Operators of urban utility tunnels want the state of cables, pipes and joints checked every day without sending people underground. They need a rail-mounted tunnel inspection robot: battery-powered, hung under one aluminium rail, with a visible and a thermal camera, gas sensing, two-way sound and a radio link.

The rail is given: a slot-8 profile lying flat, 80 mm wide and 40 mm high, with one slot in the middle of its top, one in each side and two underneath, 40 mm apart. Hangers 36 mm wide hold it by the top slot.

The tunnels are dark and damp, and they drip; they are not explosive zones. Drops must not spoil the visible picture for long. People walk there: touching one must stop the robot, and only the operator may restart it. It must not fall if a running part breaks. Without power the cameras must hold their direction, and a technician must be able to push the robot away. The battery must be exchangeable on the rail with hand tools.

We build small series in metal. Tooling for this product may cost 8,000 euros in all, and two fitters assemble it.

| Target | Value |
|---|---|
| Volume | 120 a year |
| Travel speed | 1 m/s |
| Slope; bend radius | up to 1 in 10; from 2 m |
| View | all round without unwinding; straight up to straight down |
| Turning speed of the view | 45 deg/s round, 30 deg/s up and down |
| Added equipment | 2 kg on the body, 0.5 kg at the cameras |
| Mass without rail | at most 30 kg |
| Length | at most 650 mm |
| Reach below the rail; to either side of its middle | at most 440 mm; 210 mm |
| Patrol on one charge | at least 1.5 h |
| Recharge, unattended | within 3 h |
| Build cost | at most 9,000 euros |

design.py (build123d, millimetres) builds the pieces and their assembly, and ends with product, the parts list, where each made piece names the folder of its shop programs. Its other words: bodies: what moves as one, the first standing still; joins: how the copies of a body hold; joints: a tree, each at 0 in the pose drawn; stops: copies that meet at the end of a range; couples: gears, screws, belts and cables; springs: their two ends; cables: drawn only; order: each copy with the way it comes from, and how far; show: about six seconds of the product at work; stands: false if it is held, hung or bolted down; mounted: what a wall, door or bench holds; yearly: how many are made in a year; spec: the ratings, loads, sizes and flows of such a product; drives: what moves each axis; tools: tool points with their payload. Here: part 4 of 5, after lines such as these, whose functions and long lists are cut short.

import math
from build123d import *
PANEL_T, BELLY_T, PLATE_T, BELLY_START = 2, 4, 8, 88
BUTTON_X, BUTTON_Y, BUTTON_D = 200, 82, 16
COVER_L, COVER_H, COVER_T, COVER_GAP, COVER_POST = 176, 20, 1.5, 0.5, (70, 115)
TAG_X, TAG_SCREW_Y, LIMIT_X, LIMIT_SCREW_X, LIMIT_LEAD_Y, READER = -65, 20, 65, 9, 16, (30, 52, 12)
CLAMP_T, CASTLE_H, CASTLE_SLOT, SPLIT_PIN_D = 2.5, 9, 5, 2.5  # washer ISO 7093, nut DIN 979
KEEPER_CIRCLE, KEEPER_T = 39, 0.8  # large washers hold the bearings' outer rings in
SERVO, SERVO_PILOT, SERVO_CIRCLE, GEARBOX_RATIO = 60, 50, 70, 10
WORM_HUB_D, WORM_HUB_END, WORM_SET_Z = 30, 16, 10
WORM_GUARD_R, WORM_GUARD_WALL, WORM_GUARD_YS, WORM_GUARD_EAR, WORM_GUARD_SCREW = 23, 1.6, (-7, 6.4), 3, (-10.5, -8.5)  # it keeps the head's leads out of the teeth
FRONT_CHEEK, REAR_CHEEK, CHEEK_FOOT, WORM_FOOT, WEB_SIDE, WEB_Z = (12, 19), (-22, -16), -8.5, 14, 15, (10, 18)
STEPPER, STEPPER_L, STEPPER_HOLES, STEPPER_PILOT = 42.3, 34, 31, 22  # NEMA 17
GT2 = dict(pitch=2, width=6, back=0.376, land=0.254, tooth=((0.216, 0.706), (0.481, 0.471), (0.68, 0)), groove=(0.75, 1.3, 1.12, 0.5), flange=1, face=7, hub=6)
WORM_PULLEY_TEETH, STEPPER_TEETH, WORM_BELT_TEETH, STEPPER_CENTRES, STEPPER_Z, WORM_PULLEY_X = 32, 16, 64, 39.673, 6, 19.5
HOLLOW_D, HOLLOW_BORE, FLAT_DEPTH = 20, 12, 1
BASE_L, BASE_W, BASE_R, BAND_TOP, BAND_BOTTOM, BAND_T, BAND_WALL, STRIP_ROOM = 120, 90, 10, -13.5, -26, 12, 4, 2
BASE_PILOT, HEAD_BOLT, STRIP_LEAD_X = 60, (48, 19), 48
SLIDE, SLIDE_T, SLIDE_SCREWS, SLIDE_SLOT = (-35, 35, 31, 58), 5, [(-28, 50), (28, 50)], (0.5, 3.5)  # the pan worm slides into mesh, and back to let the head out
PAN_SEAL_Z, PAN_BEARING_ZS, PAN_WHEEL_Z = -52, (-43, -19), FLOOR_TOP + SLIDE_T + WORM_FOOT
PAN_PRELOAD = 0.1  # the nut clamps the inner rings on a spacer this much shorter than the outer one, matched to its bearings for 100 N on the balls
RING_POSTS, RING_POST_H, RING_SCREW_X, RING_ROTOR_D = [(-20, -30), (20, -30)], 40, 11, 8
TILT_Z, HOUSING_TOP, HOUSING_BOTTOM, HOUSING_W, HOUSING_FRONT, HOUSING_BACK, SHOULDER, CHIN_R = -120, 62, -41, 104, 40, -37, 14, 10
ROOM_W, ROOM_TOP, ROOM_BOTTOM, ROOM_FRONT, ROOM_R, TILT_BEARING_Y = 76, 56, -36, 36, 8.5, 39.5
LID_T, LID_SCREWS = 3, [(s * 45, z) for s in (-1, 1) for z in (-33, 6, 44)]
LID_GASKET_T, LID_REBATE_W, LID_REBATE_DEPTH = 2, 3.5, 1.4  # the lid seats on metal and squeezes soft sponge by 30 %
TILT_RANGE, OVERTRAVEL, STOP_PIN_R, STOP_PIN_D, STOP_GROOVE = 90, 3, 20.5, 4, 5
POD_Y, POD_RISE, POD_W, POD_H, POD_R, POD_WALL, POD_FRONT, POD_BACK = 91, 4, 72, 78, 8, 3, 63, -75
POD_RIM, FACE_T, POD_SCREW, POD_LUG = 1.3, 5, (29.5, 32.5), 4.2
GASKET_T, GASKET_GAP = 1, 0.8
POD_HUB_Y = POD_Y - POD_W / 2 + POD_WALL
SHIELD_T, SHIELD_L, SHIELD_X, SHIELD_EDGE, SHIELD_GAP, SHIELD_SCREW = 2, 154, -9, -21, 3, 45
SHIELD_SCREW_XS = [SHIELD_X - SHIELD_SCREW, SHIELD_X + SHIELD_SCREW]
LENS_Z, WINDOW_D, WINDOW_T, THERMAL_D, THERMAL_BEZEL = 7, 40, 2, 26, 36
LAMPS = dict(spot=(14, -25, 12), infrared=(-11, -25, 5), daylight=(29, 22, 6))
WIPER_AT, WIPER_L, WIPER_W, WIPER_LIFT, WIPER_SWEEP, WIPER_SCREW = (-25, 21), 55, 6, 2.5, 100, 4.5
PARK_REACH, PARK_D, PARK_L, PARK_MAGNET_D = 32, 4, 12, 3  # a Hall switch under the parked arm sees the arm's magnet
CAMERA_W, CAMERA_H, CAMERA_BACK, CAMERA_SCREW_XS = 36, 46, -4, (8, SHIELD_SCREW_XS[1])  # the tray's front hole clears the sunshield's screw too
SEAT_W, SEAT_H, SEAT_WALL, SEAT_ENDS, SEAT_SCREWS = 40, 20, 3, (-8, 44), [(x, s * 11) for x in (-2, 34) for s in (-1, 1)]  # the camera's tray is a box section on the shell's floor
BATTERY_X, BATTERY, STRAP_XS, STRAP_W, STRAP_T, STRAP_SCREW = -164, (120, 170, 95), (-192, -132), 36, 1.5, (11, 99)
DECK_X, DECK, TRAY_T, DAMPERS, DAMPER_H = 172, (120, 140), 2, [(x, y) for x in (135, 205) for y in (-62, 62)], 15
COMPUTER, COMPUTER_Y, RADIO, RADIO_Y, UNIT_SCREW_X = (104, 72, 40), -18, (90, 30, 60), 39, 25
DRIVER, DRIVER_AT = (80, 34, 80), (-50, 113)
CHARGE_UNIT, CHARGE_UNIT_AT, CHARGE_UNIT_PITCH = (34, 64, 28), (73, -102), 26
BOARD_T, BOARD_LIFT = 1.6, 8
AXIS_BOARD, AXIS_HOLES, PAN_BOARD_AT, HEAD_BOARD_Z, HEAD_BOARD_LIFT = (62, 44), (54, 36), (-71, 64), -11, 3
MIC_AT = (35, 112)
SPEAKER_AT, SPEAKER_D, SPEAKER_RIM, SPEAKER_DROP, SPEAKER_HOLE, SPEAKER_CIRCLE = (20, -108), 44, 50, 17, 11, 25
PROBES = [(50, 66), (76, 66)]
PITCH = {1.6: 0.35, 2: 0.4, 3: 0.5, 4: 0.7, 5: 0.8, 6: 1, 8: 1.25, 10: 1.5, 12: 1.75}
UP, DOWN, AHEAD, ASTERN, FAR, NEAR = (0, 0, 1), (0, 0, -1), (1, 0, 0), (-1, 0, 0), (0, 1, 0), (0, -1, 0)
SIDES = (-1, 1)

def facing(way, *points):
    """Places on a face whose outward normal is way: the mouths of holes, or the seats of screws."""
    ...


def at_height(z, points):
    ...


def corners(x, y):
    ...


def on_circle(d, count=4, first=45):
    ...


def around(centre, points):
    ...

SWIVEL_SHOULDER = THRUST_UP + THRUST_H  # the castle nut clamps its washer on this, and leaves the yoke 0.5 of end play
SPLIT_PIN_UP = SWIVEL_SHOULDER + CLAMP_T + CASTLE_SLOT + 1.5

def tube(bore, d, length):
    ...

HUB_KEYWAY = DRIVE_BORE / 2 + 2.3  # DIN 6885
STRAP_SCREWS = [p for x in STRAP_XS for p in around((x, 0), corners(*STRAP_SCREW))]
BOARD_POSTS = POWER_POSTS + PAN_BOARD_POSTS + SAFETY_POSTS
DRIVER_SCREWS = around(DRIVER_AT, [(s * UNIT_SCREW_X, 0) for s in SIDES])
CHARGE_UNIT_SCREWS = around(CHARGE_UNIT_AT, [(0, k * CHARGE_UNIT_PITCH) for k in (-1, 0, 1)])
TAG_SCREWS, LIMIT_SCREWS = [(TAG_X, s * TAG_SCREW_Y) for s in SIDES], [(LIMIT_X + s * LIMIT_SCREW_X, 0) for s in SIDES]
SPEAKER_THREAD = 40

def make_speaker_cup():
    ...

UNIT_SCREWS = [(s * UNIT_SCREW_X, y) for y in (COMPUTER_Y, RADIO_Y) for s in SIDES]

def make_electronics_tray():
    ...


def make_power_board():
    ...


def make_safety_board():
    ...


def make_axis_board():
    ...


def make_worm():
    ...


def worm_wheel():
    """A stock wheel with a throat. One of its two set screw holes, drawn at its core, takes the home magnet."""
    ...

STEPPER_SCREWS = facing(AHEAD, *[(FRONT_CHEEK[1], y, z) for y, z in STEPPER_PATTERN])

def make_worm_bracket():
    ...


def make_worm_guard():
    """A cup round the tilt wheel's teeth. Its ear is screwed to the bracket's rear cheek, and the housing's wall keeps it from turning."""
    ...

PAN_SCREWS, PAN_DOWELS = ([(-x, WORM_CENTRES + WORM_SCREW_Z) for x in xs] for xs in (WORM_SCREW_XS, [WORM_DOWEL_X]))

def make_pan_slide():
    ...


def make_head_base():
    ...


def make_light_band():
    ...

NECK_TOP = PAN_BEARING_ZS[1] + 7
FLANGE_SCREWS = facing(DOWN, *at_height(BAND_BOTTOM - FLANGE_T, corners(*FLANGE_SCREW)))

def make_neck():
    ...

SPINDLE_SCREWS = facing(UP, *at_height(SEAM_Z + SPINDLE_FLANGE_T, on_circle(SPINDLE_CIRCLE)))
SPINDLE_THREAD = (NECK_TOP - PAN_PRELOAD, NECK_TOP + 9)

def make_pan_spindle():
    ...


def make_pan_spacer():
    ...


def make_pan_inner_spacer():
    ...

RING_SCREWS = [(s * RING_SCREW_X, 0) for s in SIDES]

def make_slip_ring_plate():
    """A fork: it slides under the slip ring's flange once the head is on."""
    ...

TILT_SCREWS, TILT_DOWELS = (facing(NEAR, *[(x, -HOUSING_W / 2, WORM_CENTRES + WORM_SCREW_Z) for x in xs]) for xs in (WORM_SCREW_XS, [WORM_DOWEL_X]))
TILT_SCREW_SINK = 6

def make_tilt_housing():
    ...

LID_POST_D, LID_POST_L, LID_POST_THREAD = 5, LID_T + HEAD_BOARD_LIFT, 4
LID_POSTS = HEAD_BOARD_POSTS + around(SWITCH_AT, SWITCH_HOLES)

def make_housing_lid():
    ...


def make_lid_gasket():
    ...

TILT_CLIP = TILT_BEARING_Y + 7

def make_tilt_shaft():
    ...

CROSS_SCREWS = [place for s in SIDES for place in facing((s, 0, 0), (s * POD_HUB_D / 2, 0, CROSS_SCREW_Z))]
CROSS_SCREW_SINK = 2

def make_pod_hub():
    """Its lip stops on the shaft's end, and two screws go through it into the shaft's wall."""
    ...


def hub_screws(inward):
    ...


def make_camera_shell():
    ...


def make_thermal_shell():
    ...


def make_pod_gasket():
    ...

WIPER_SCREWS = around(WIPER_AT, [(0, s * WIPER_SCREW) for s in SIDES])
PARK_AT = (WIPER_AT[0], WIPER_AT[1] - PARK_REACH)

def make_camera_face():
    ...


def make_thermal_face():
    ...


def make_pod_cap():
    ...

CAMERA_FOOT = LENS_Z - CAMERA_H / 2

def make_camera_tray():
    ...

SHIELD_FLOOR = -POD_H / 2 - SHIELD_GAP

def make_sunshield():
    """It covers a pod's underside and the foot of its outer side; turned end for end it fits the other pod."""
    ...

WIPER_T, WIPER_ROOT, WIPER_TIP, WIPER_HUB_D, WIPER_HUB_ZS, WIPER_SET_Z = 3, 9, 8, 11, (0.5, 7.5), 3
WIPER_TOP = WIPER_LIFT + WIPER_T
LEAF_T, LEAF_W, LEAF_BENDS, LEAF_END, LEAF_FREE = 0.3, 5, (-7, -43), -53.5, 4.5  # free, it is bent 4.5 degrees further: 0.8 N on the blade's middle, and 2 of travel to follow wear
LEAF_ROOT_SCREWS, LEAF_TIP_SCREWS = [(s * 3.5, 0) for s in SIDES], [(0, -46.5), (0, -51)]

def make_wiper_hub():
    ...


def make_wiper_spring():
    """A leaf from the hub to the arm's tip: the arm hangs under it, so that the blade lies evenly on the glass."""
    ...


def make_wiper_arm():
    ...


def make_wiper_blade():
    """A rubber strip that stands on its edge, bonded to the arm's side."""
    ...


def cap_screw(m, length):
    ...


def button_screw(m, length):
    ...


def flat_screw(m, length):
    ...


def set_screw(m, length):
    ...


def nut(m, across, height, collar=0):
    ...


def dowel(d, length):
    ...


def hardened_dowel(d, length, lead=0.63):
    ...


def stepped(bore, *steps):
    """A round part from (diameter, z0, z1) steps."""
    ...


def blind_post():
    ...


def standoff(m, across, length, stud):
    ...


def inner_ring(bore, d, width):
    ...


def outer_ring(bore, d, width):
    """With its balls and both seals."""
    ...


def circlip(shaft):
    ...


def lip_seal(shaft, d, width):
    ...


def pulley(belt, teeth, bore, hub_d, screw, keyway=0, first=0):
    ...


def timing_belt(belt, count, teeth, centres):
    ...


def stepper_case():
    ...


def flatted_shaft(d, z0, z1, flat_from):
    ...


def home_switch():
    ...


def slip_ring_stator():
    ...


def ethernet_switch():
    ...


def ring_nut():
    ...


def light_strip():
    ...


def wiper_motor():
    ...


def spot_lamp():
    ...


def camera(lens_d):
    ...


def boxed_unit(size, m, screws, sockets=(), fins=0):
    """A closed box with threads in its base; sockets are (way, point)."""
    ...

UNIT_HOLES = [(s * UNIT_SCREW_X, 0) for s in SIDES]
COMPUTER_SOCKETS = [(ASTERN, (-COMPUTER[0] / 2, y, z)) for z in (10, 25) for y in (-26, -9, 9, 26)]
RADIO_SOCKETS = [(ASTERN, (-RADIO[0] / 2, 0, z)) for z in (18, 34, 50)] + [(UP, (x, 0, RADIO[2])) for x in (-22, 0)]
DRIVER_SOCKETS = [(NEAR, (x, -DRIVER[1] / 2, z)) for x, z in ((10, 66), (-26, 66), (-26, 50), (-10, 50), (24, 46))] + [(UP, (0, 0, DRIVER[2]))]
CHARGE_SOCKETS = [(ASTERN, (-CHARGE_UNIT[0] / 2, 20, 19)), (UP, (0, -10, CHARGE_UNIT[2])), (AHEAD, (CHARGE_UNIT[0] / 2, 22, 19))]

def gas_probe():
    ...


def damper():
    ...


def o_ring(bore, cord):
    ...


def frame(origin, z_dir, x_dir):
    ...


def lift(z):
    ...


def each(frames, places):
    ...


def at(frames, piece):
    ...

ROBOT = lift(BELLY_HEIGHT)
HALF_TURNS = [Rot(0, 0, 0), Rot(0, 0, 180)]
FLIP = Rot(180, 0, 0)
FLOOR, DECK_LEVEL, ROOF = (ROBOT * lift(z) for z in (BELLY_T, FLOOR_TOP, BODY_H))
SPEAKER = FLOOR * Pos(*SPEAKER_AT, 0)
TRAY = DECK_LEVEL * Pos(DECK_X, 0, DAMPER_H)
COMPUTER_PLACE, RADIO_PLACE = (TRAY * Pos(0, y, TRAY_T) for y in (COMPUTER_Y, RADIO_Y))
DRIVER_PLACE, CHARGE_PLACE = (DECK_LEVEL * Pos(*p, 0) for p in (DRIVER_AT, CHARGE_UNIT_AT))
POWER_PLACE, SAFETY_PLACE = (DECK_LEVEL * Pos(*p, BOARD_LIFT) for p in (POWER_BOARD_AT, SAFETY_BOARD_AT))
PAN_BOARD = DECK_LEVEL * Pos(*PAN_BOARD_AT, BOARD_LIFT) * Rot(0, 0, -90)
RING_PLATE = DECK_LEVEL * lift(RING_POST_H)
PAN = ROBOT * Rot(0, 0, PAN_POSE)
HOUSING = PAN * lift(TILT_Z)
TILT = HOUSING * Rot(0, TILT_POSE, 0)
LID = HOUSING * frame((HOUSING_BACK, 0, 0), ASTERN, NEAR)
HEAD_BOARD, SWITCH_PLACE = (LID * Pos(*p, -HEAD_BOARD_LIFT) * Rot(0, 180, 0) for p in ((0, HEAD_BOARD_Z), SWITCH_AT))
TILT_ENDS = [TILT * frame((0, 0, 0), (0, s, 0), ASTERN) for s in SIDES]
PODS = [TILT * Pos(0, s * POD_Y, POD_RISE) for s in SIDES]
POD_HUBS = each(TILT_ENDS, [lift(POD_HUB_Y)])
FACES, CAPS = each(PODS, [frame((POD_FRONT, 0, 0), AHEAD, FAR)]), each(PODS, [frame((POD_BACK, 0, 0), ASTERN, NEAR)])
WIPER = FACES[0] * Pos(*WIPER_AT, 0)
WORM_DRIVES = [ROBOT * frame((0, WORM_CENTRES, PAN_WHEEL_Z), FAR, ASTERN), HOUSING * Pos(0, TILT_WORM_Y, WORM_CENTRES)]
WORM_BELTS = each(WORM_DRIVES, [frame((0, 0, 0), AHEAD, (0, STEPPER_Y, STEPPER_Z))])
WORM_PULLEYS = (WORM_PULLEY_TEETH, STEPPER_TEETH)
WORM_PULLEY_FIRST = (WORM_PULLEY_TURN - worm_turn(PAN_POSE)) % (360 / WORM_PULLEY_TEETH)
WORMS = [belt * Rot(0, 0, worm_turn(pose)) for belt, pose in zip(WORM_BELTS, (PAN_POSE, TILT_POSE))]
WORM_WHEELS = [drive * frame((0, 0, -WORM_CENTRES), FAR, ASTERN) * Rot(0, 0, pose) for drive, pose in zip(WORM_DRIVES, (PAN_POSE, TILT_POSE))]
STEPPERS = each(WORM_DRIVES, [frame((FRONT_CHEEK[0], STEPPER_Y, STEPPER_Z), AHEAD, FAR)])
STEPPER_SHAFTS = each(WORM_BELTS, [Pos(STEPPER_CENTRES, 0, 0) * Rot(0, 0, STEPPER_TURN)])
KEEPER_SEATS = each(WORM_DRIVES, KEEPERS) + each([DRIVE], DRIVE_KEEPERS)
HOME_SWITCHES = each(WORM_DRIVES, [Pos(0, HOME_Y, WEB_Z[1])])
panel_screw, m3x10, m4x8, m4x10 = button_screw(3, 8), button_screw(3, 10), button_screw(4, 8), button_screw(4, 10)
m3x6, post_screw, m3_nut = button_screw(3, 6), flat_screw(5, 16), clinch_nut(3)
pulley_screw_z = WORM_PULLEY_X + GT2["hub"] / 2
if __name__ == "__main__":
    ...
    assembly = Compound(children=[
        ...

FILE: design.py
        *at(each([DECK_LEVEL], facing(UP, *at_height(STRAP_T, STRAP_SCREWS))), m4x8),  # Strap screw
        *at(each([DECK_LEVEL], facing(UP, *at_height(0, DAMPERS))), damper()),  # Damper
        TRAY * make_electronics_tray(),  # Electronics tray-1
        *at(each([DECK_LEVEL], facing(UP, *at_height(DAMPER_H + TRAY_T, DAMPERS))), button_screw(4, 6)),  # Tray screw
        COMPUTER_PLACE * boxed_unit(COMPUTER, 4, UNIT_HOLES, COMPUTER_SOCKETS, fins=12),  # Computer-1
        RADIO_PLACE * boxed_unit(RADIO, 4, UNIT_HOLES, RADIO_SOCKETS),  # Radio-1
        *at(each([TRAY], facing(DOWN, *at_height(0, UNIT_SCREWS))), m4x8),  # Unit screw
        DRIVER_PLACE * boxed_unit(DRIVER, 4, UNIT_HOLES, DRIVER_SOCKETS),  # Servo driver-1
        *at(each([FLOOR], facing(DOWN, *at_height(0, DRIVER_SCREWS))), button_screw(4, 14)),  # Driver screw
        CHARGE_PLACE * boxed_unit(CHARGE_UNIT, 3, [(0, k * CHARGE_UNIT_PITCH) for k in (-1, 0, 1)], CHARGE_SOCKETS),  # Charge controller-1
        *at(each([FLOOR], facing(DOWN, *at_height(0, CHARGE_UNIT_SCREWS))), button_screw(3, 14)),  # Controller screw
        *at(each([DECK_LEVEL], facing(UP, *at_height(0, BOARD_POSTS))), standoff(3, 5.5, BOARD_LIFT, 6)),  # Board post
        POWER_PLACE * make_power_board(),  # Power board-1
        SAFETY_PLACE * make_safety_board(),  # Safety board-1
        *at([PAN_BOARD, HEAD_BOARD], make_axis_board()),  # Axis board
        *at(each([DECK_LEVEL], facing(UP, *at_height(BOARD_LIFT + BOARD_T, BOARD_POSTS))), m3x6),  # Board screw
        SPEAKER * make_speaker_cup(),  # Speaker cup-1
        SPEAKER * lift(PLATE_T) * nut(SPEAKER_THREAD, 46, 5),  # Speaker nut-1
        SPEAKER * lift(3 - SPEAKER_DROP) * stepped(0, (36, 0, 2.5), (20, 2.5, 5.5)),  # Speaker-1
        FLOOR * Pos(*MIC_AT, 0) * stepped(0, (9.7, 0, 6.7)),  # Microphone-1
        *at(each([FLOOR], facing(DOWN, *at_height(0, PROBES))), gas_probe()),  # Gas probe

        *at(WORM_DRIVES, make_worm_bracket()),  # Worm bracket
        *at(WORMS, make_worm()),  # Worm
        *at(each(WORMS, [lift(FRONT_CHEEK[0])]), inner_ring(6, 13, 5)),  # Nose bearing inner
        *at(each(WORMS, [lift(FRONT_CHEEK[0])]), outer_ring(6, 13, 5)),  # Nose bearing outer

        *at(each(WORMS, [lift(REAR_CHEEK[0])]), inner_ring(6, 19, 6)),  # Tail bearing inner
        *at(each(WORMS, [lift(REAR_CHEEK[0])]), outer_ring(6, 19, 6)),  # Tail bearing outer
        *at(KEEPER_SEATS, tube(3.2, 9, KEEPER_T)),  # Keeper washer
        *at(each(KEEPER_SEATS, [lift(KEEPER_T)]), m3x6),  # Keeper screw
        *at(STEPPERS, stepper_case()),  # Stepper
        *at(each(STEPPER_SHAFTS, [lift(FRONT_CHEEK[0])]), flatted_shaft(5, 4.5 - STEPPER_L, 20, 5)),  # Stepper shaft
        *at(each(WORM_DRIVES, STEPPER_SCREWS), cap_screw(3, 10)),  # Stepper screw
        *at(each(WORMS, [lift(WORM_PULLEY_X)]), pulley(GT2, WORM_PULLEY_TEETH, 6, 14, 3, first=WORM_PULLEY_FIRST)),  # Worm pulley
        *at(each(STEPPER_SHAFTS, [lift(WORM_PULLEY_X)]), pulley(GT2, STEPPER_TEETH, 5, 13, 3)),  # Stepper pulley
        *at(each(WORMS, facing(AHEAD, (6.5, 0, pulley_screw_z))) + each(STEPPER_SHAFTS, facing(AHEAD, (6, 0, pulley_screw_z))), set_screw(3, 4)),  # Pulley screw
        *at(each(WORM_BELTS, [lift(WORM_PULLEY_X + GT2["hub"] + GT2["flange"] + GT2["face"] / 2)]), timing_belt(GT2, WORM_BELT_TEETH, WORM_PULLEYS, STEPPER_CENTRES)),  # Worm belt
        *at(HOME_SWITCHES, home_switch()),  # Home switch
        *at(WORM_WHEELS, worm_wheel()),  # Worm wheel
        *at(each(WORM_WHEELS, facing(AHEAD, (HOLLOW_D / 2 - FLAT_DEPTH + 6, 0, WORM_SET_Z))), set_screw(5, 6)),  # Wheel set screw
        *at(each(WORM_WHEELS, facing(FAR, (0, WORM_HUB_D / 2 - 2.2, WORM_SET_Z))), stepped(0, (4, 0, 2))),  # Home magnet
        WORM_DRIVES[1] * make_worm_guard(),  # Worm guard-1
        WORM_DRIVES[1] * facing(ASTERN, (REAR_CHEEK[0] - WORM_GUARD_EAR, *WORM_GUARD_SCREW))[0] * panel_screw,  # Worm guard screw-1
        DECK_LEVEL * make_pan_slide(),  # Pan slide-1
        *at(each([DECK_LEVEL], facing(DOWN, *at_height(0, PAN_SCREWS))), flat_screw(4, 12)),  # Pan drive screw
        *at(each([DECK_LEVEL], facing(UP, *at_height(0.5, PAN_DOWELS))), dowel(3, 12)),  # Pan drive dowel
        *at(each([DECK_LEVEL], facing(UP, *at_height(SLIDE_T, SLIDE_SCREWS))), tube(4.3, 9, 0.8)),  # Slide washer
        *at(each([DECK_LEVEL], facing(UP, *at_height(SLIDE_T + 0.8, SLIDE_SCREWS))), cap_screw(4, 12)),  # Slide screw
        *at(each(each([HOUSING], TILT_SCREWS), [lift(-TILT_SCREW_SINK)]), cap_screw(4, 16)),  # Tilt drive screw
        *at(each(each([HOUSING], TILT_DOWELS), [lift(-21)]), dowel(3, 20)),  # Tilt drive dowel

        ROBOT * make_head_base(),  # Head base-1
        ROBOT * lift(BAND_BOTTOM) * light_strip(),  # Light strip-1
        ROBOT * lift(BAND_TOP - BAND_T) * make_light_band(),  # Light band-1
        ROBOT * make_neck(),  # Neck-1
        *at(each([ROBOT], FLANGE_SCREWS), post_screw),  # Flange screw
        *at(each([DECK_LEVEL], facing(UP, *at_height(0, corners(*HEAD_BOLT)))), cap_screw(6, 18)),  # Head bolt
        ROBOT * lift(PAN_SEAL_Z) * lip_seal(35, 47, 7),  # Pan seal-1
        *at([PAN * lift(z) for z in (PAN_BEARING_ZS[0], PAN_BEARING_ZS[1] - PAN_PRELOAD)], inner_ring(30, 42, 7)),  # Pan bearing inner
        *at([PAN * lift(z) for z in PAN_BEARING_ZS], outer_ring(30, 42, 7)),  # Pan bearing outer
        ROBOT * lift(PAN_BEARING_ZS[0] + 7) * make_pan_spacer(),  # Pan spacer-1
        PAN * lift(PAN_BEARING_ZS[0] + 7) * make_pan_inner_spacer(),  # Pan inner spacer-1
        PAN * make_pan_spindle(),  # Pan spindle-1
        PAN * lift(NECK_TOP - PAN_PRELOAD) * ring_nut(),  # Pan nut-1
        *at(each([PAN], SPINDLE_SCREWS), flat_screw(4, 10)),  # Spindle screw
        *at(each([DECK_LEVEL], facing(UP, *at_height(0, RING_POSTS))), standoff(3, 5.5, RING_POST_H, 6)),  # Ring post
        RING_PLATE * make_slip_ring_plate(),  # Slip ring plate-1
        RING_PLATE * lift(3) * slip_ring_stator(),  # Slip ring stator-1
        RING_PLATE * lift(3) * stepped(0, (RING_ROTOR_D, -31, -23.5), (6, -23.5, -22)),  # Slip ring rotor-1
        RING_PLATE * lift(-28) * tube(RING_ROTOR_D - 0.3, HOLLOW_BORE, 7),  # Rotor sleeve-1
        *at(each([RING_PLATE], facing(UP, *at_height(3, RING_POSTS), *at_height(5, RING_SCREWS))), m3x6),  # Ring screw

        HOUSING * make_tilt_housing(),  # Tilt housing-1
        LID * lift(-LID_REBATE_DEPTH) * make_lid_gasket(),  # Lid gasket-1
        LID * make_housing_lid(),  # Housing lid-1
        *at(each([LID], facing(UP, *at_height(LID_T, LID_SCREWS))), m3x10),  # Lid screw
        *at(each([LID], facing(DOWN, *at_height(LID_T, LID_POSTS))), blind_post()),  # Lid post
        *at(each([LID], facing(DOWN, *at_height(-HEAD_BOARD_LIFT - BOARD_T, LID_POSTS))), button_screw(3, 5)),  # Head board screw
        SWITCH_PLACE * ethernet_switch(),  # Ethernet switch-1
        TILT_ENDS[1] * make_tilt_shaft(),  # Tilt shaft-1
        *at(each(TILT_ENDS, [lift(TILT_BEARING_Y)]), inner_ring(20, 32, 7)),  # Tilt bearing inner
        *at(each(TILT_ENDS, [lift(TILT_BEARING_Y)]), outer_ring(20, 32, 7)),  # Tilt bearing outer
        *at(each(TILT_ENDS, [lift(TILT_CLIP)]), circlip(20)),  # Tilt circlip
        *at(each(TILT_ENDS, [lift(HOUSING_W / 2) * FLIP]), lip_seal(HOLLOW_D, 32, 4)),  # Tilt seal

        PODS[0] * make_camera_shell(),  # Camera shell-1
        PODS[1] * make_thermal_shell(),  # Thermal shell-1
        *at(POD_HUBS, make_pod_hub()),  # Pod hub
        *at(each(PODS[:1], hub_screws(1)) + each(PODS[1:], hub_screws(-1)), m4x10),  # Hub screw
        *at(each(each(POD_HUBS, CROSS_SCREWS), [lift(-CROSS_SCREW_SINK)]), cap_screw(4, 16)),  # Cross screw
        *at([TILT * frame((0, s * (POD_HUB_Y + 7), STOP_PIN_R), (0, -s, 0), AHEAD) for s in SIDES], hardened_dowel(STOP_PIN_D, 16)),  # Stop pin
        *at(each(FACES + CAPS, [lift(-FACE_T - GASKET_GAP / 2 - GASKET_T / 2)]), make_pod_gasket()),  # Pod gasket
        FACES[0] * make_camera_face(),  # Camera face-1
        FACES[1] * make_thermal_face(),  # Thermal face-1
        *at(CAPS, make_pod_cap()),  # Pod cap
        *at(each(FACES + CAPS, facing(UP, *at_height(0, corners(*POD_SCREW)))), flat_screw(3, 12)),  # Pod screw
        FACES[0] * Pos(0, LENS_Z, 0) * stepped(0, (WINDOW_D, -WINDOW_T, 0)),  # Camera window-1
        FACES[1] * Pos(0, LENS_Z, -1) * stepped(0, (THERMAL_D, -WINDOW_T, 0)),  # Thermal window-1
        FACES[0] * Pos(*LAMPS["spot"][:2], 0) * spot_lamp(),  # Spot lamp-1
        FACES[0] * Pos(*LAMPS["infrared"][:2], 0) * stepped(0, (LAMPS["infrared"][2], -9, 0)),  # Infrared lamp-1
        FACES[0] * Pos(*LAMPS["daylight"][:2], 0) * stepped(0, (LAMPS["daylight"][2], -8, 0)),  # Light sensor-1
        *at(PODS, make_camera_tray()),  # Camera tray
        *at(each(PODS, facing(DOWN, *at_height(-POD_H / 2, SEAT_SCREWS))), m3x6),  # Seat screw
        PODS[0] * camera(32),  # Zoom camera-1
        PODS[1] * camera(26),  # Thermal camera-1
        *at(each(PODS, facing(DOWN, *[(x, 0, CAMERA_FOOT - SEAT_WALL) for x in CAMERA_SCREW_XS])), m3x6),  # Camera screw
        *at([pod * Pos(SHIELD_X, 0, 0) * turn for pod, turn in zip(PODS, HALF_TURNS)], make_sunshield()),  # Sunshield
        *at(each(PODS, [Pos(x, 0, SHIELD_FLOOR) for x in SHIELD_SCREW_XS]), tube(3.2, 8, SHIELD_GAP)),  # Shield spacer
        *at(each(PODS, facing(DOWN, *[(x, 0, SHIELD_FLOOR - SHIELD_T) for x in SHIELD_SCREW_XS])), panel_screw),  # Shield screw
        WIPER * lift(-FACE_T) * wiper_motor(),  # Wiper motor-1
        WIPER * lift(-FACE_T) * Rot(0, 0, 90) * flatted_shaft(3, -7.5, 10.5, 5.5),  # Wiper shaft-1
        *at(each(FACES[:1], facing(UP, *at_height(-2, WIPER_SCREWS))), cap_screw(1.6, 5)),  # Wiper motor screw
        WIPER * lift(-1) * o_ring(3, 1),  # Wiper seal-1
        FACES[0] * Pos(*PARK_AT, 0) * stepped(0, (PARK_D, -PARK_L, 0)),  # Park switch-1
        WIPER * make_wiper_hub(),  # Wiper hub-1
        WIPER * facing(FAR, (0, 5, WIPER_SET_Z))[0] * set_screw(2, 4),  # Wiper set screw-1
        WIPER * make_wiper_spring(),  # Wiper spring-1
        *at(each([WIPER * lift(LEAF_T)], facing(UP, *at_height(WIPER_HUB_ZS[1], LEAF_ROOT_SCREWS), *at_height(WIPER_TOP, LEAF_TIP_SCREWS))), cap_screw(1.6, 3)),  # Wiper spring screw
        WIPER * make_wiper_arm(),  # Wiper arm-1
        WIPER * Pos(0, -PARK_REACH, WIPER_LIFT) * stepped(0, (PARK_MAGNET_D, 0, 2)),  # Park magnet-1
        WIPER * frame((WIPER_W / 2, 0, 0), AHEAD, FAR) * make_wiper_blade(),  # Wiper blade-1
    ])


# ---------------------------------------------------------------- product

def copies(name, *numbers):
    return [f"{name}-{k}" for k in numbers]


def first(name, count):
    return copies(name, *range(1, count + 1))


def share(name, count, k):
    """The copies that belong to the k-th of several like groups."""
    return copies(name, *range((k - 1) * count + 1, k * count + 1))


def ones(*names, k=1):
    return [f"{name}-{k}" for name in names]


def spot(place, point=(0, 0, 0)):
    return [round(v, 3) for v in (place * Pos(*point)).position]


def way(place, direction=UP):
    return [round(v, 6) for v in (place * Pos(*direction)).position - place.position]


def thread(m, start, end, male=False, pitch=None):
    return {"male": male, "d": m, "pitch": pitch or PITCH[m], "from": list(start), "to": list(end)}


def base_threads(m, points, depth=7):
    return [thread(m, (x, y, 0), (x, y, depth)) for x, y in points]


def made(name, material, finish, **more):
    return {name: {"folder": name.lower().replace(" ", "_").replace("-", "_"), "material": material, "finish": finish, **more}}


def standard(size, *names, finish=None):
    return {name: {"bought": size, **({"finish": finish} if finish else {})} for name in names}


def unit(name, sold_as, material, finish, grams, **more):
    return {name: {"bought": sold_as, "material": material, "finish": finish, "grams": grams, **more}}


BAR, SHEET, PROFILE, STAINLESS = "aluminium 6061-T6", "aluminium 5052-H32", "aluminium 6063-T6", "stainless steel 303"
ORANGE, WHITE, BLACK, ANODISED, BRIGHT, DARK = "#e8701a paint", "#ececec paint", "#1b1c1e paint", "black anodised", "aluminium", "blackened steel"
SERVO_UNIT = "brushless servo motor 24 V 200 W 3000 rpm, 60 frame, with 0.7 N m spring-applied brake, encoder and 10:1 planetary gearbox"
STEPPER_UNIT = "NEMA stepper motor 17, 42 x 34, D shaft 5 x 20, 0.26 N m, 1 A"
WIPER_UNIT = "micro gear motor 24 V 30 rpm, 0.15 N m, with encoder"
RING_UNIT = "capsule slip ring 12.5 mm, 12 ways of 2 A, for Ethernet, with plugs on its leads"
ROLLER_UNIT = "polyurethane-covered ball bearing roller 6 x 32 x 13"
ODOMETER_UNIT = "magnetic encoder ring and reader 30, bore 14, 5 V"
SEAL_TAPE, M12_NUT = "self-adhesive closed-cell EPDM foam tape 1.5 x 2", "hex lock nut M12x1.5, 15 across flats, 3 high"
STOP_UNIT = "emergency stop button 16 mm, metal, twist release, 2 NC"
PAN_BEARING, THRUST_BEARING = "thin section bearing 30 x 42 x 7, radial, 2.9 kN", "thrust ball bearing 51102, 15 x 28 x 9"
CAMERA_THREADS = [thread(3, (x, 0, CAMERA_FOOT), (x, 0, CAMERA_FOOT + 5)) for x in CAMERA_SCREW_XS]

pieces = {
    **made("Rail", PROFILE, BRIGHT), **made("End stop", PROFILE, BRIGHT),
    **made("Trolley yoke", BAR, ANODISED), **made("Trolley arm", BAR, ANODISED), **made("Anti-drop hook", "stainless steel 304", "stainless steel"),
    **made("Swivel pin", STAINLESS, "stainless steel", threads=[thread(10, (0, 0, SPLIT_PIN_UP + 3.5), (0, 0, SWIVEL_SHOULDER + 2), True, 1)]), **made("Wheel axle", STAINLESS, "stainless steel"),
    **made("Catch post", STAINLESS, "stainless steel"), **made("Wheel hub", BAR, ANODISED), **made("Wheel tyre", "TPU", "black rubber"),
    **made("Rocker", BAR, ANODISED), **made("Pivot block", BAR, ANODISED), **made("Drive shaft", STAINLESS, "stainless steel"), **made("Drive spacer", BAR, BRIGHT),
    **made("Drive hub", BAR, BRIGHT), **made("Drive tyre", "TPU", "black rubber"), **made("Preload spring", "spring steel", "zinc steel"),
    **made("Pivot pin", STAINLESS, "stainless steel"), **made("Wheel well", "ASA", "black plastic"), **made("Seal plate", "stainless steel 304", "stainless steel"),
    **made("Drain pipe", PROFILE, BRIGHT), **made("Well gasket", "foam", "black foam"),
    **made("Kerb", "ASA", "black plastic"), **made("Kerb gasket", "foam", "black foam"),
    **made("Floor", BAR, BLACK), **made("Main plate", BAR, ORANGE), **made("Post", BAR, BRIGHT),
    **made("Side panel", SHEET, ORANGE), **made("Rear side panel", SHEET, ORANGE), **made("Antenna panel", SHEET, ORANGE), **made("Rear antenna panel", SHEET, ORANGE), **made("End panel", SHEET, ORANGE),
    **made("Charger wall", SHEET, BLACK), **made("Vent wall", SHEET, BLACK), **made("Front belly", SHEET, ORANGE), **made("Rear belly", SHEET, ORANGE),
    **made("Sensor hood", "ASA", "#e8701a plastic"), **made("Drive cover", SHEET, ORANGE), **made("Wheel guard", "ASA", "black plastic"),
    **made("Bumper carrier", PROFILE, BLACK), **made("Bumper support", SHEET, BLACK),
    **made("Charger housing", "ABS V0", "#18191b plastic"), **made("Charger plate", SHEET, BLACK), **made("Lower bracket", PROFILE, ORANGE), **made("Upper bracket", PROFILE, BLACK),
    **made("Speaker cup", BAR, BRIGHT, threads=[thread(SPEAKER_THREAD, (0, 0, 15), (0, 0, 3), True, 1)]),
    **made("Electronics tray", SHEET, BRIGHT), **made("Battery strap", SHEET, BRIGHT), **made("Battery pad", "foam", "black foam"),
    **made("Power board", "FR4", "green"), **made("Safety board", "FR4", "green"), **made("Axis board", "FR4", "green"),
    **made("Worm", "steel C45", "steel"), **made("Worm bracket", BAR, BRIGHT), **made("Worm guard", "ASA", "black plastic"),
    **made("Head base", BAR, ANODISED), **made("Light band", "acrylic", "#2cf5b0 plastic"), **made("Neck", BAR, WHITE),
    **made("Pan spindle", STAINLESS, "stainless steel", threads=[thread(30, (0, 0, SPINDLE_THREAD[1]), (0, 0, SPINDLE_THREAD[0]), True, 1)]),
    **made("Pan spacer", BAR, BRIGHT), **made("Pan inner spacer", BAR, BRIGHT), **made("Pan slide", SHEET, BRIGHT), **made("Slip ring plate", SHEET, BRIGHT),
    **made("Tilt housing", BAR, WHITE), **made("Housing lid", SHEET, WHITE), **made("Lid gasket", "foam", "black foam"), **made("Tilt shaft", STAINLESS, "stainless steel"),
    **made("Pod hub", BAR, BRIGHT), **made("Camera shell", PROFILE, WHITE), **made("Thermal shell", PROFILE, WHITE), **made("Pod gasket", "silicone", "grey rubber"),
    **made("Camera face", BAR, ANODISED), **made("Thermal face", BAR, ANODISED), **made("Pod cap", SHEET, WHITE), **made("Camera tray", PROFILE, BRIGHT), **made("Sunshield", SHEET, WHITE),
    **made("Wiper hub", BAR, BRIGHT), **made("Wiper spring", "stainless spring steel 301", "stainless steel", flexible=True), **made("Wiper arm", SHEET, BRIGHT),
    **made("Wiper blade", "rubber EPDM", "black rubber"),

    **standard("ISO7380 M3x5", "Head board screw"), **standard("ISO7380 M3x6", "Tag screw", "Limit screw", "Board screw", "Keeper screw", "Ring screw", "Camera screw", "Seat screw"),
    **standard("ISO7380 M3x8", "Side screw", "End screw", "Wall screw", finish=DARK), **standard("ISO7380 M3x8", "Shield screw", "Worm guard screw"),
    **standard("ISO7380 M3x10", "Belly screw", finish=DARK), **standard("ISO7380 M3x10", "Hood screw", "Lid screw"),
    **standard("ISO7380 M3x12", "Well screw"), **standard("ISO7380 M3x14", "Controller screw", finish=DARK), **standard("ISO7380 M3x20", "Guard screw"),
    **standard("ISO7380 M4x6", "Tray screw"), **standard("ISO7380 M4x8", "Cover screw", "Strap screw", "Unit screw"), **standard("ISO7380 M4x10", "Hook screw", "Hub screw"),
    **standard("ISO7380 M4x14", "Driver screw", finish=DARK), **standard("ISO7380 M4x40", "Charger screw"),
    **standard("ISO7380 M5x12", "Drive screw"), **standard("ISO7380 M5x16", "Axle screw", finish=DARK),
    **standard("ISO4762 M1.6x3", "Wiper spring screw"), **standard("ISO4762 M1.6x5", "Wiper motor screw"), **standard("ISO4762 M3x10", "Stepper screw"), **standard("ISO4762 M4x12", "Slide screw"),
    **standard("ISO4762 M4x16", "Tilt drive screw", "Cross screw"), **standard("ISO4762 M4x20", "Block screw"),
    **standard("ISO4762 M5x20", "Gearbox screw"), **standard("ISO4762 M5x25", "Arm screw", finish=DARK), **standard("ISO4762 M6x16", "Stop screw"),
    **standard("ISO4762 M6x18", "Head bolt"), **standard("ISO4762 M6x40", "Roller screw", finish=DARK), **standard("ISO4017 M6x80", "Spring screw"),
    **standard("ISO10642 M3x12", "Pod screw", finish=DARK), **standard("ISO10642 M4x10", "Spindle screw"), **standard("ISO10642 M4x12", "Pan drive screw"),
    **standard("ISO10642 M5x16", "Floor screw", "Roof screw", "Bumper screw", "Catch screw"), **standard("ISO10642 M5x16", "Flange screw", finish=DARK),
    **standard("ISO4026 M2x4", "Wiper set screw"), **standard("ISO4026 M3x4", "Pulley screw"), **standard("ISO4026 M4x6", "Pivot set screw"),
    **standard("ISO4026 M5x6", "Drive pulley screw", "Wheel set screw"), **standard("ISO4026 M5x16", "Jack screw"), **standard("ISO4026 M8x25", "Release screw"),
    **standard("ISO4032 M6", "Antenna nut"), **standard("ISO4032 M8", "Buffer nut"), **standard("ISO7040 M6", "Spring nut"),
    **standard("ISO7089 M4", "Slide washer"), **standard("ISO7089 M5", "Gearbox washer"),
    **standard("CLINCH M3", "Guard nut"), **standard("CLINCH M5", "Bumper nut"), **standard("INSERT M3x5", "Hood insert", "Well insert"),
    **standard("ISO2338 3x10", "Block dowel"), **standard("ISO2338 3x12", "Pan drive dowel"), **standard("ISO2338 3x20", "Tilt drive dowel"), **standard("ISO2338 4x20", "Arm dowel"),
    **standard("BEARING 6900", "Wheel bearing inner", "Wheel bearing outer"), **standard("BEARING 6002", "Drive bearing inner", "Drive bearing outer"),
    **standard("BEARING 686", "Nose bearing inner", "Nose bearing outer"), **standard("BEARING 626", "Tail bearing inner", "Tail bearing outer"),
    **standard("BEARING 6804", "Tilt bearing inner", "Tilt bearing outer"),
    **standard("MAGNET 4x2", "Home magnet"), **standard("MAGNET 3x2", "Park magnet"), **standard("ORING 3x1", "Wiper seal"), **standard("GLAND M12", "Gland", "Coil gland", finish="black plastic"),

    **unit("Slot nut", "T-slot nut for profile, slot 8, M6, steel", "mild steel", "zinc steel", 14, threads=[thread(6, (0, 0, 1.2), (0, 0, -6.4))]),
    **unit("Buffer", "rubber buffer 30 x 30, one stud M8 x 20", "rubber", "black rubber", 43, threads=[thread(8, (0, 0, 0), (0, 0, -20), True)]),
    **unit("Stop pin", "hardened dowel pin 4 m6 x 16, steel, ISO 8734", "hardened steel, 60 HRC", "ground steel", 1.58),
    **unit("Lid post", "blind knurled press-in post M3, 5 x 6, thread 4 deep", "mild steel", "zinc steel", 0.7, threads=[thread(3, (0, 0, LID_POST_L), (0, 0, LID_POST_L - LID_POST_THREAD))]),
    **unit("Swivel bush", "flanged sintered bush 16 x 22 x 16, flange 28 x 3", "sintered bronze", "bronze", 24),
    **unit("Swivel washer", "large washer 10.5 x 30 x 2.5", "stainless steel 304", "stainless steel", 12), **unit("Swivel cap", "push-in grease cap 32", "HDPE", "black plastic", 2),
    **unit("Swivel nut", "thin castle nut M10x1, 16 across flats, 9 high, DIN 979", "stainless steel 304", "stainless steel", 8, threads=[thread(10, (0, 0, 0), (0, 0, CASTLE_H), pitch=1)]),
    **unit("Split pin", "opened split pin ISO1234 2.5 x 20", "stainless steel 304", "stainless steel", 0.8, set=True),
    **unit("Pivot bush", "flanged sintered bush 8 x 12 x 12, flange 16 x 2", "sintered bronze", "bronze", 6),
    **unit("Thrust race", THRUST_BEARING, "bearing steel 100Cr6", "ground steel", 8.9), **unit("Thrust washer", THRUST_BEARING, "bearing steel 100Cr6", "ground steel", 9.1),
    **unit("Thrust balls", THRUST_BEARING, "bearing steel 100Cr6", "ground steel", 6),
    **unit("Pan bearing inner", PAN_BEARING, "bearing steel 100Cr6", "ground steel", 9), **unit("Pan bearing outer", PAN_BEARING, "bearing steel 100Cr6", "ground steel", 17),
    **unit("Roller inner", ROLLER_UNIT, "bearing steel 100Cr6", "ground steel", 5), **unit("Guide roller", ROLLER_UNIT, "polyurethane on steel", "#202022 plastic", 18),
    **unit("Axle circlip", "shaft circlip DIN 471 10 x 1, groove 9.6 x 1.1", "spring steel", DARK, 0.4),
    **unit("Drive circlip", "shaft circlip DIN 471 15 x 1, groove 14.3 x 1.1", "spring steel", DARK, 0.7),
    **unit("Tilt circlip", "shaft circlip DIN 471 20 x 1.2, groove 19 x 1.3", "spring steel", DARK, 1.3),
    **unit("Pan seal", "rotary shaft seal 35 x 47 x 7, type A, nbr", "rubber", "black rubber", 8), **unit("Tilt seal", "rotary shaft seal 20 x 32 x 4, nbr", "rubber", "black rubber", 3),
    **unit("Well seal", "V-ring V-32A, nbr", "rubber", "black rubber", 2),
    **unit("Roof seal", SEAL_TAPE, "foam", "black foam", 1, flexible=True), **unit("Floor seal", SEAL_TAPE, "foam", "black foam", 1, flexible=True),
    **unit("Seam seal", SEAL_TAPE, "foam", "black foam", 0.1, flexible=True),
    **unit("Blanking plug", "sealing plug for a 12 mm hole, head 16, nbr", "rubber", "black rubber", 1), **unit("Rotor sleeve", "silicone sleeve for an 8 mm shaft, 12 outside, 7 long", "silicone", "grey rubber", 0.5),
    **unit("Drive key", "parallel key DIN 6885 A 5 x 5 x 20", "steel C45", "steel", 4), **unit("Drive washer", "large washer 5.3 x 20 x 1.5", "stainless steel 304", "stainless steel", 3),
    **unit("Spring sleeve", "spacer sleeve 6.2 x 13 x 34", "aluminium", BRIGHT, 9), **unit("Spring washer", "large washer 6.4 x 18 x 1.6", "stainless steel 304", "stainless steel", 2.8),
    **unit("Keeper washer", "large washer 3.2 x 9 x 0.8", "stainless steel 304", "stainless steel", 0.35), **unit("Shield spacer", "nylon spacer 3.2 x 8 x 3", "PA6", "white plastic", 0.15),
    **unit("Pan nut", "slotted ring nut M30x1, 42 x 7, self-locking", "steel C45", DARK, 32, threads=[thread(30, (0, 0, 0), (0, 0, 7), pitch=1)]),
    **unit("Speaker nut", "hex lock nut M40x1, 46 across flats, 5 high", "brass", "nickel", 26, threads=[thread(SPEAKER_THREAD, (0, 0, 0), (0, 0, 5), pitch=1)]),
    **unit("Button nut", "hex lock nut M16x1, 19 across flats, 3 high", "brass", "nickel", 3, threads=[thread(BUTTON_D, (0, 0, 0), (0, 0, 3), pitch=1)]),
    **unit("Vent nut", M12_NUT, "brass", "nickel", 2, threads=[thread(12, (0, 0, 0), (0, 0, 3), pitch=1.5)]),
    **unit("Coil gland nut", M12_NUT, "brass", "nickel", 2, threads=[thread(12, (0, 0, 0), (0, 0, 3), pitch=1.5)]),
    **unit("Vent", "membrane vent plug M12x1.5", "PA6", "black plastic", 3, threads=[thread(12, (0, 0, 0), (0, 0, -8), True, 1.5)]),
    **unit("Edge grommet", "rubber grommet 6 x 2 x 2", "rubber", "black rubber", 0.3), **unit("Drain grommet", "rubber grommet 14 x 10 x 2", "rubber", "black rubber", 1),
    **{name: entry for part, m, length, stud, grams in (("Cover post", 4, COVER_H, 8, 7), ("Battery stop", 4, COVER_H, 8, 7), ("Board post", 3, BOARD_LIFT, 6, 2), ("Ring post", 3, RING_POST_H, 6, 8))
       for name, entry in unit(part, f"male-female hexagon standoff M{m} x {length} + {stud}, brass", "brass", "nickel", grams,
                               threads=[thread(m, (0, 0, 0), (0, 0, -stud), True), thread(m, (0, 0, length), (0, 0, length - min(length - 1, 2 * m)))]).items()},
    **unit("Damper", "rubber buffer mount 15 x 15 M4, stud 7 mm and tapped hole", "rubber", "black rubber", 7,
           threads=[thread(4, (0, 0, 0), (0, 0, -7), True), thread(4, (0, 0, DAMPER_H), (0, 0, DAMPER_H - 5))]),
    **unit("Drive pulley", "timing pulley HTD 5M, 24 teeth, 15 mm belt, bore 14, keyway", BAR, BRIGHT, 58, threads=[thread(5, (HUB_KEYWAY, 0, 4), (15, 0, 4))]),
    **unit("Worm pulley", "timing pulley GT2, 32 teeth, 6 mm belt, bore 6", BAR, BRIGHT, 9, threads=[thread(3, (3, 0, 3), (7, 0, 3))]),
    **unit("Stepper pulley", "timing pulley GT2, 16 teeth, 6 mm belt, bore 5", BAR, BRIGHT, 3, threads=[thread(3, (2.5, 0, 3), (6.5, 0, 3))]),
    **unit("Worm wheel", "throated worm wheel, module 1, 40 teeth, for a right-hand single-start worm of pitch diameter 14, bore 20, two M5 in the hub", "phosphor bronze", "bronze", 110,
           threads=[thread(5, (HOLLOW_D / 2, 0, WORM_SET_Z), (WORM_HUB_D / 2, 0, WORM_SET_Z))]),
    **unit("Drive belt", "timing belt round-tooth 5 mm, 15 wide, endless, 300 long, 60 teeth", "rubber", "black rubber", 15, flexible=True),
    **unit("Worm belt", "timing belt round-tooth 2 mm, 6 wide, endless, 128 long, 64 teeth", "rubber", "black rubber", 1, flexible=True),

    **unit("Travel gearbox", SERVO_UNIT, "steel", DARK, 865, threads=base_threads(5, on_circle(SERVO_CIRCLE), 10)), **unit("Travel output", SERVO_UNIT, "steel", "ground steel", 85),
    **unit("Travel motor", SERVO_UNIT, "aluminium and laminated steel", BLACK, 810), **unit("Travel rotor", SERVO_UNIT, "steel", "ground steel", 170),
    **unit("Travel brake", SERVO_UNIT, "steel", "zinc steel", 340), **unit("Travel encoder", SERVO_UNIT, "plastic", "red plastic", 60),
    **unit("Stepper", STEPPER_UNIT, "aluminium and laminated steel", BLACK, 212, threads=base_threads(3, corners(STEPPER_HOLES / 2, STEPPER_HOLES / 2), -4.5)),
    **unit("Stepper shaft", STEPPER_UNIT, STAINLESS, "ground steel", 7.5),
    **unit("Wiper motor", WIPER_UNIT, "brass and steel", "brass", 11, threads=base_threads(1.6, [(0, s * WIPER_SCREW) for s in SIDES], -2.6)),
    **unit("Wiper shaft", WIPER_UNIT, "steel", "ground steel", 1),
    **unit("Slip ring stator", RING_UNIT, "plastic", "black plastic", 7), **unit("Slip ring rotor", RING_UNIT, "plastic", "black plastic", 2),
    **unit("Odometer ring", ODOMETER_UNIT, "bonded ferrite", "black plastic", 4), **unit("Odometer reader", ODOMETER_UNIT, "plastic", "black plastic", 6),
    **unit("Home switch", "Hall switch M4x0.5, 5 to 24 V", "stainless steel 304", "stainless steel", 3, threads=[thread(4, (0, 0, 0), (0, 0, WEB_Z[0] - WEB_Z[1] - 2), True, 0.5)]),
    **unit("Park switch", "Hall switch, plain barrel 4 x 12, sealed, 5 to 24 V", "stainless steel 304", "stainless steel", 1),
    **unit("Battery", "lithium battery pack 24 V 20 Ah with management board, protection, thermistor and a gauge on RS-485", "cells in a plastic case", "blue plastic", 3500),
    **unit("Computer", "fanless computer 9 to 36 V 15 W with serial ports, CAN, audio and 24 V inputs and outputs", "aluminium", "grey paint", 520, threads=base_threads(4, UNIT_HOLES)),
    **unit("Radio", "wireless router with Ethernet switch 12 V 5 W", "aluminium", BLACK, 210, threads=base_threads(4, UNIT_HOLES)),
    **unit("Servo driver", "servo driver 24 V 12 A, 25 A peak, CAN, with brake output, safe torque off, two direction enables and a logic supply of its own", "aluminium", BLACK, 300, threads=base_threads(4, UNIT_HOLES)),
    **unit("Charge controller", "wireless charging rectifier and controller 29.4 V 10 A, RS-485", "aluminium", BRIGHT, 130, threads=base_threads(3, [(0, k * CHARGE_UNIT_PITCH) for k in (-1, 0, 1)])),
    **unit("Receiver coil", "wireless charging receiver coil 300 W, litz wire on ferrite", "copper and ferrite", "copper", 380),
    **unit("Coil potting", "two-part polyurethane potting resin, poured", "polyurethane", "black plastic", 55),
    **unit("Tag reader", "RFID tag reader 12 V, RS-485", "plastic", "black plastic", 30, threads=base_threads(3, around((-TAG_X, 0), TAG_SCREWS))),
    **unit("Limit switch", "magnetic limit switch with two reed contacts, normally closed, 30 V 1 A", "plastic", "black plastic", 25, threads=base_threads(3, around((-LIMIT_X, 0), LIMIT_SCREWS))),
    **unit("Limit magnet", "magnet strip 180 x 8 x 3", "bonded neodymium", "black plastic", 22),
    **unit("Ethernet switch", "embedded Ethernet switch, three ports of 100 Mbit, 12 V 1 W, with 12 V passed on to two ports", "FR4", "green", 6),
    **unit("Safety edge", "safety edge 24 x 35 with switch strip, end caps and a lead in its foot's cable channel, 320 long, normally closed", "rubber EPDM", "#1d1f26 plastic", 150),
    **unit("Ultrasonic sensor", "ultrasonic range sensor 18 mm, 12 V, RS-485, sealed", "plastic", "black plastic", 9),
    **unit("Gas probe", "gas sensing probe M12x1.5 with sintered cap, 12 V, RS-485", "stainless steel 316", "stainless steel", 40, threads=[thread(12, (0, 0, 0), (0, 0, -PLATE_T), True, 1.5)]),
    **unit("Stop button", STOP_UNIT, "stainless steel 304", "stainless steel", 24, threads=[thread(BUTTON_D, (0, 0, 0), (0, 0, -12), True, 1)]),
    **unit("Stop button cap", STOP_UNIT, "aluminium", "#a0182c paint", 3),
    **unit("Power button", "latching push button 16 mm, metal, 24 V 5 A", "stainless steel 304", "stainless steel", 16, threads=[thread(BUTTON_D, (0, 0, 0), (0, 0, -12), True, 1)]),
    **unit("Antenna", "right-angle bulkhead antenna 2.4 and 5 GHz, M6 stud", "plastic", "black plastic", 22, threads=[thread(6, (0, 0, 0), (0, 0, -9), True)]),
    **unit("Speaker", "waterproof loudspeaker, 36 across, 8 ohm, 2 W", "steel and mylar", "black plastic", 9), **unit("Microphone", "electret microphone capsule 9.7 x 6.7", "aluminium", "black plastic", 1),
    **unit("Light strip", "green LED strip 12 V 4 W, 8 wide, self-adhesive", "polyimide", "#c8ffe8 plastic", 5, flexible=True),
    **unit("Zoom camera", "network camera block 4K with 10x zoom lens, 12 V 4 W", "aluminium and glass", "black plastic", 130, threads=CAMERA_THREADS),
    **unit("Thermal camera", "network thermal camera core 384 x 288 with lens, 12 V 3 W", "aluminium and germanium", "black plastic", 110, threads=CAMERA_THREADS),
    **unit("Camera window", "coated glass window 40 x 2", "glass", "clear", 6), **unit("Thermal window", "germanium window 26 x 2", "germanium", "#3c3f46 plastic", 6),
    **unit("Spot lamp", "white LED spot lamp 12 mm, 12 V 1 W", "aluminium", "#d8d8d0 plastic", 4), **unit("Infrared lamp", "infrared LED lamp 5 mm, 12 V", "plastic", "#d8d8d0 plastic", 0.5),
    **unit("Light sensor", "ambient light sensor 6 mm", "plastic", "white plastic", 0.5),
}

TROLLEY_NAMES, HEAD_AXES = ("front trolley", "rear trolley"), ("pan", "tilt")

def arm_copies(k):
    return [*ones("Trolley arm", "Arm dowel", "Anti-drop hook", "Wheel axle", "Axle screw", "Axle circlip", k=k),
            *[c for name in ("Arm screw", "Hook screw", "Wheel bearing inner", "Roller inner", "Roller screw") for c in share(name, 2, k)], *(["Odometer reader-1"] if k == 3 else [])]


def keeper_copies(k):
    return share("Keeper washer", 2, k) + share("Keeper screw", 2, k)


def worm_drive_copies(k):
    return [*ones("Worm bracket", "Nose bearing outer", "Tail bearing outer", "Stepper", "Worm belt", "Home switch", k=k), *keeper_copies(k), *share("Stepper screw", 4, k)]


def wheel_copies(k):
    return ones("Worm wheel", "Wheel set screw", "Home magnet", k=k)


def all_of(**counts):
    return [c for name, count in counts.items() for c in first(name.replace("_", " "), count)]


bodies = {
    "rail": all_of(Rail=1, End_stop=2, Slot_nut=4, Stop_screw=4, Buffer=2, Buffer_nut=2, Limit_magnet=2),
    "carriage": [*worm_drive_copies(1), "Axis board-1", *all_of(
        Main_plate=1, Catch_post=4, Catch_screw=4, Floor=1, Post=8, Floor_screw=8, Roof_screw=8, Swivel_pin=2, Swivel_washer=2, Swivel_nut=2, Split_pin=2, Thrust_washer=2,
        Pivot_block=2, Block_screw=4, Block_dowel=4, Pivot_pin=1, Pivot_set_screw=2, Wheel_well=1, Seal_plate=1, Well_insert=2, Well_screw=2, Well_gasket=1, Drain_pipe=1, Drain_grommet=1, Blanking_plug=2,
        Roof_seal=1, Floor_seal=1, Seam_seal=8, Kerb=1, Kerb_gasket=1, Limit_switch=1, Limit_screw=2, Safety_board=1, Pan_slide=1, Slide_washer=2, Slide_screw=2,
        Spring_screw=2, Preload_spring=2, Spring_sleeve=2, Spring_washer=2, Spring_nut=2, Side_panel=1, Rear_side_panel=1, Antenna_panel=1, Rear_antenna_panel=1, Side_screw=24, Antenna=2, Antenna_nut=2,
        End_panel=2, End_screw=6, Bumper_nut=4, Bumper_support=4, Bumper_carrier=2, Bumper_screw=4, Edge_grommet=2, Safety_edge=2, Charger_wall=1, Vent_wall=1, Wall_screw=8, Vent=1, Vent_nut=1,
        Coil_gland=1, Coil_gland_nut=1, Coil_potting=1, Lower_bracket=1, Upper_bracket=1, Charger_plate=1, Charger_housing=1, Receiver_coil=1, Charger_screw=4, Front_belly=1, Rear_belly=1, Belly_screw=20,
        Sensor_hood=2, Hood_insert=4, Hood_screw=4, Ultrasonic_sensor=4, Stop_button=1, Stop_button_cap=1, Power_button=1, Button_nut=2,
        Cover_post=4, Drive_cover=1, Cover_screw=4, Guard_nut=4, Wheel_guard=1, Guard_screw=4, Tag_reader=1, Tag_screw=2, Gland=1,
        Battery_pad=2, Battery_stop=4, Battery=1, Battery_strap=2, Strap_screw=8, Damper=4, Electronics_tray=1, Tray_screw=4, Computer=1, Radio=1, Unit_screw=4, Servo_driver=1, Driver_screw=2,
        Charge_controller=1, Controller_screw=3, Board_post=12, Power_board=1, Board_screw=12, Speaker_cup=1, Speaker_nut=1, Speaker=1, Microphone=1, Gas_probe=2,
        Pan_drive_screw=2, Pan_drive_dowel=1, Head_base=1, Light_strip=1, Light_band=1, Neck=1, Flange_screw=4, Head_bolt=4, Pan_seal=1, Pan_bearing_outer=2, Pan_spacer=1,
        Ring_post=2, Slip_ring_plate=1, Slip_ring_stator=1, Ring_screw=4)],
    **{name: [*ones("Trolley yoke", "Swivel bush", "Thrust race", "Thrust balls", "Swivel cap", k=k), *arm_copies(2 * k - 1), *arm_copies(2 * k)] for k, name in enumerate(TROLLEY_NAMES, 1)},
    **{f"load wheel {k}": [*ones("Wheel hub", "Wheel tyre", k=k), *share("Wheel bearing outer", 2, k), *(["Odometer ring-1"] if k == 3 else [])] for k in range(1, 5)},
    **{f"guide roller {k}": copies("Guide roller", k) for k in range(1, 9)},
    "rocker": all_of(Rocker=1, Pivot_bush=2, Drive_bearing_outer=2, Drive_spacer=1, Drive_belt=1, Travel_gearbox=1, Travel_motor=1, Travel_brake=1, Travel_encoder=1, Gearbox_screw=4,
                     Gearbox_washer=4, Jack_screw=1) + keeper_copies(3),
    "release": ["Release screw-1"],
    "drive wheel": all_of(Drive_shaft=1, Drive_bearing_inner=2, Drive_circlip=1, Drive_key=2, Drive_hub=1, Drive_tyre=1, Well_seal=1, Drive_washer=1, Drive_screw=1, Drive_pulley=1, Drive_pulley_screw=1),
    "gearbox output": ["Travel output-1", *ones("Drive pulley", "Drive pulley screw", k=2)],
    "travel rotor": ["Travel rotor-1"],
    "pan": [*worm_drive_copies(2), *wheel_copies(1), "Axis board-2", *ones("Vent", "Vent nut", k=2), *all_of(
        Pan_spindle=1, Pan_bearing_inner=2, Pan_inner_spacer=1, Pan_nut=1, Spindle_screw=4, Slip_ring_rotor=1, Rotor_sleeve=1, Tilt_housing=1, Lid_gasket=1, Housing_lid=1, Lid_screw=6, Lid_post=6, Head_board_screw=6,
        Ethernet_switch=1, Tilt_bearing_outer=2, Tilt_seal=2, Tilt_drive_screw=2, Tilt_drive_dowel=1, Worm_guard=1, Worm_guard_screw=1)],
    "tilt": [*wheel_copies(2), *all_of(
        Tilt_shaft=1, Tilt_bearing_inner=2, Tilt_circlip=2, Camera_shell=1, Thermal_shell=1, Pod_hub=2, Hub_screw=8, Cross_screw=4, Stop_pin=2, Pod_gasket=4, Camera_face=1, Thermal_face=1,
        Pod_cap=2, Pod_screw=16, Camera_window=1, Thermal_window=1, Spot_lamp=1, Infrared_lamp=1, Light_sensor=1, Camera_tray=2, Seat_screw=8, Zoom_camera=1, Thermal_camera=1,
        Camera_screw=4, Sunshield=2, Shield_spacer=4, Shield_screw=4, Wiper_motor=1, Wiper_motor_screw=2, Wiper_seal=1, Park_switch=1)],
    **{f"{axis} worm": ones("Worm", "Nose bearing inner", "Tail bearing inner", "Worm pulley", "Pulley screw", k=k) for k, axis in enumerate(HEAD_AXES, 1)},
    **{f"{axis} rotor": [*ones("Stepper shaft", "Stepper pulley", k=k), f"Pulley screw-{k + 2}"] for k, axis in enumerate(HEAD_AXES, 1)},
    "wiper": all_of(Wiper_shaft=1, Wiper_hub=1, Wiper_set_screw=1, Wiper_spring=1, Wiper_spring_screw=4, Wiper_arm=1, Wiper_blade=1, Park_magnet=1),
}


def joined(how, parts, hosts):
    """Each part with its host; the parts are shared out evenly among the hosts."""
    return [[part, hosts[k * len(hosts) // len(parts)], how] for k, part in enumerate(parts)]


# Every screw and set screw in metal goes in with threadlocker, the release screw with a nylon patch
# Screws, dowels and hubs that pass a wall of the head, the catch posts' feet, and all that is screwed onto the drive cover, are bedded in sealant
# Bushes, seals, caps, plugs, clinch nuts and posts are drawn at their seats' size, without the oversize or the knurl that they are sold with
joins = [
    *joined("press", first("Swivel bush", 2), first("Trolley yoke", 2)), *joined("press", first("Thrust race", 2), first("Trolley yoke", 2)),
    *joined("press", first("Swivel pin", 2), ["Main plate-1"]), *joined("press", first("Arm dowel", 4), first("Trolley yoke", 2)),
    *joined("press", first("Wheel bearing outer", 8), first("Wheel hub", 4)),
    *joined("overmould", first("Wheel tyre", 4), first("Wheel hub", 4)), ["Drive tyre-1", "Drive hub-1", "overmould"],
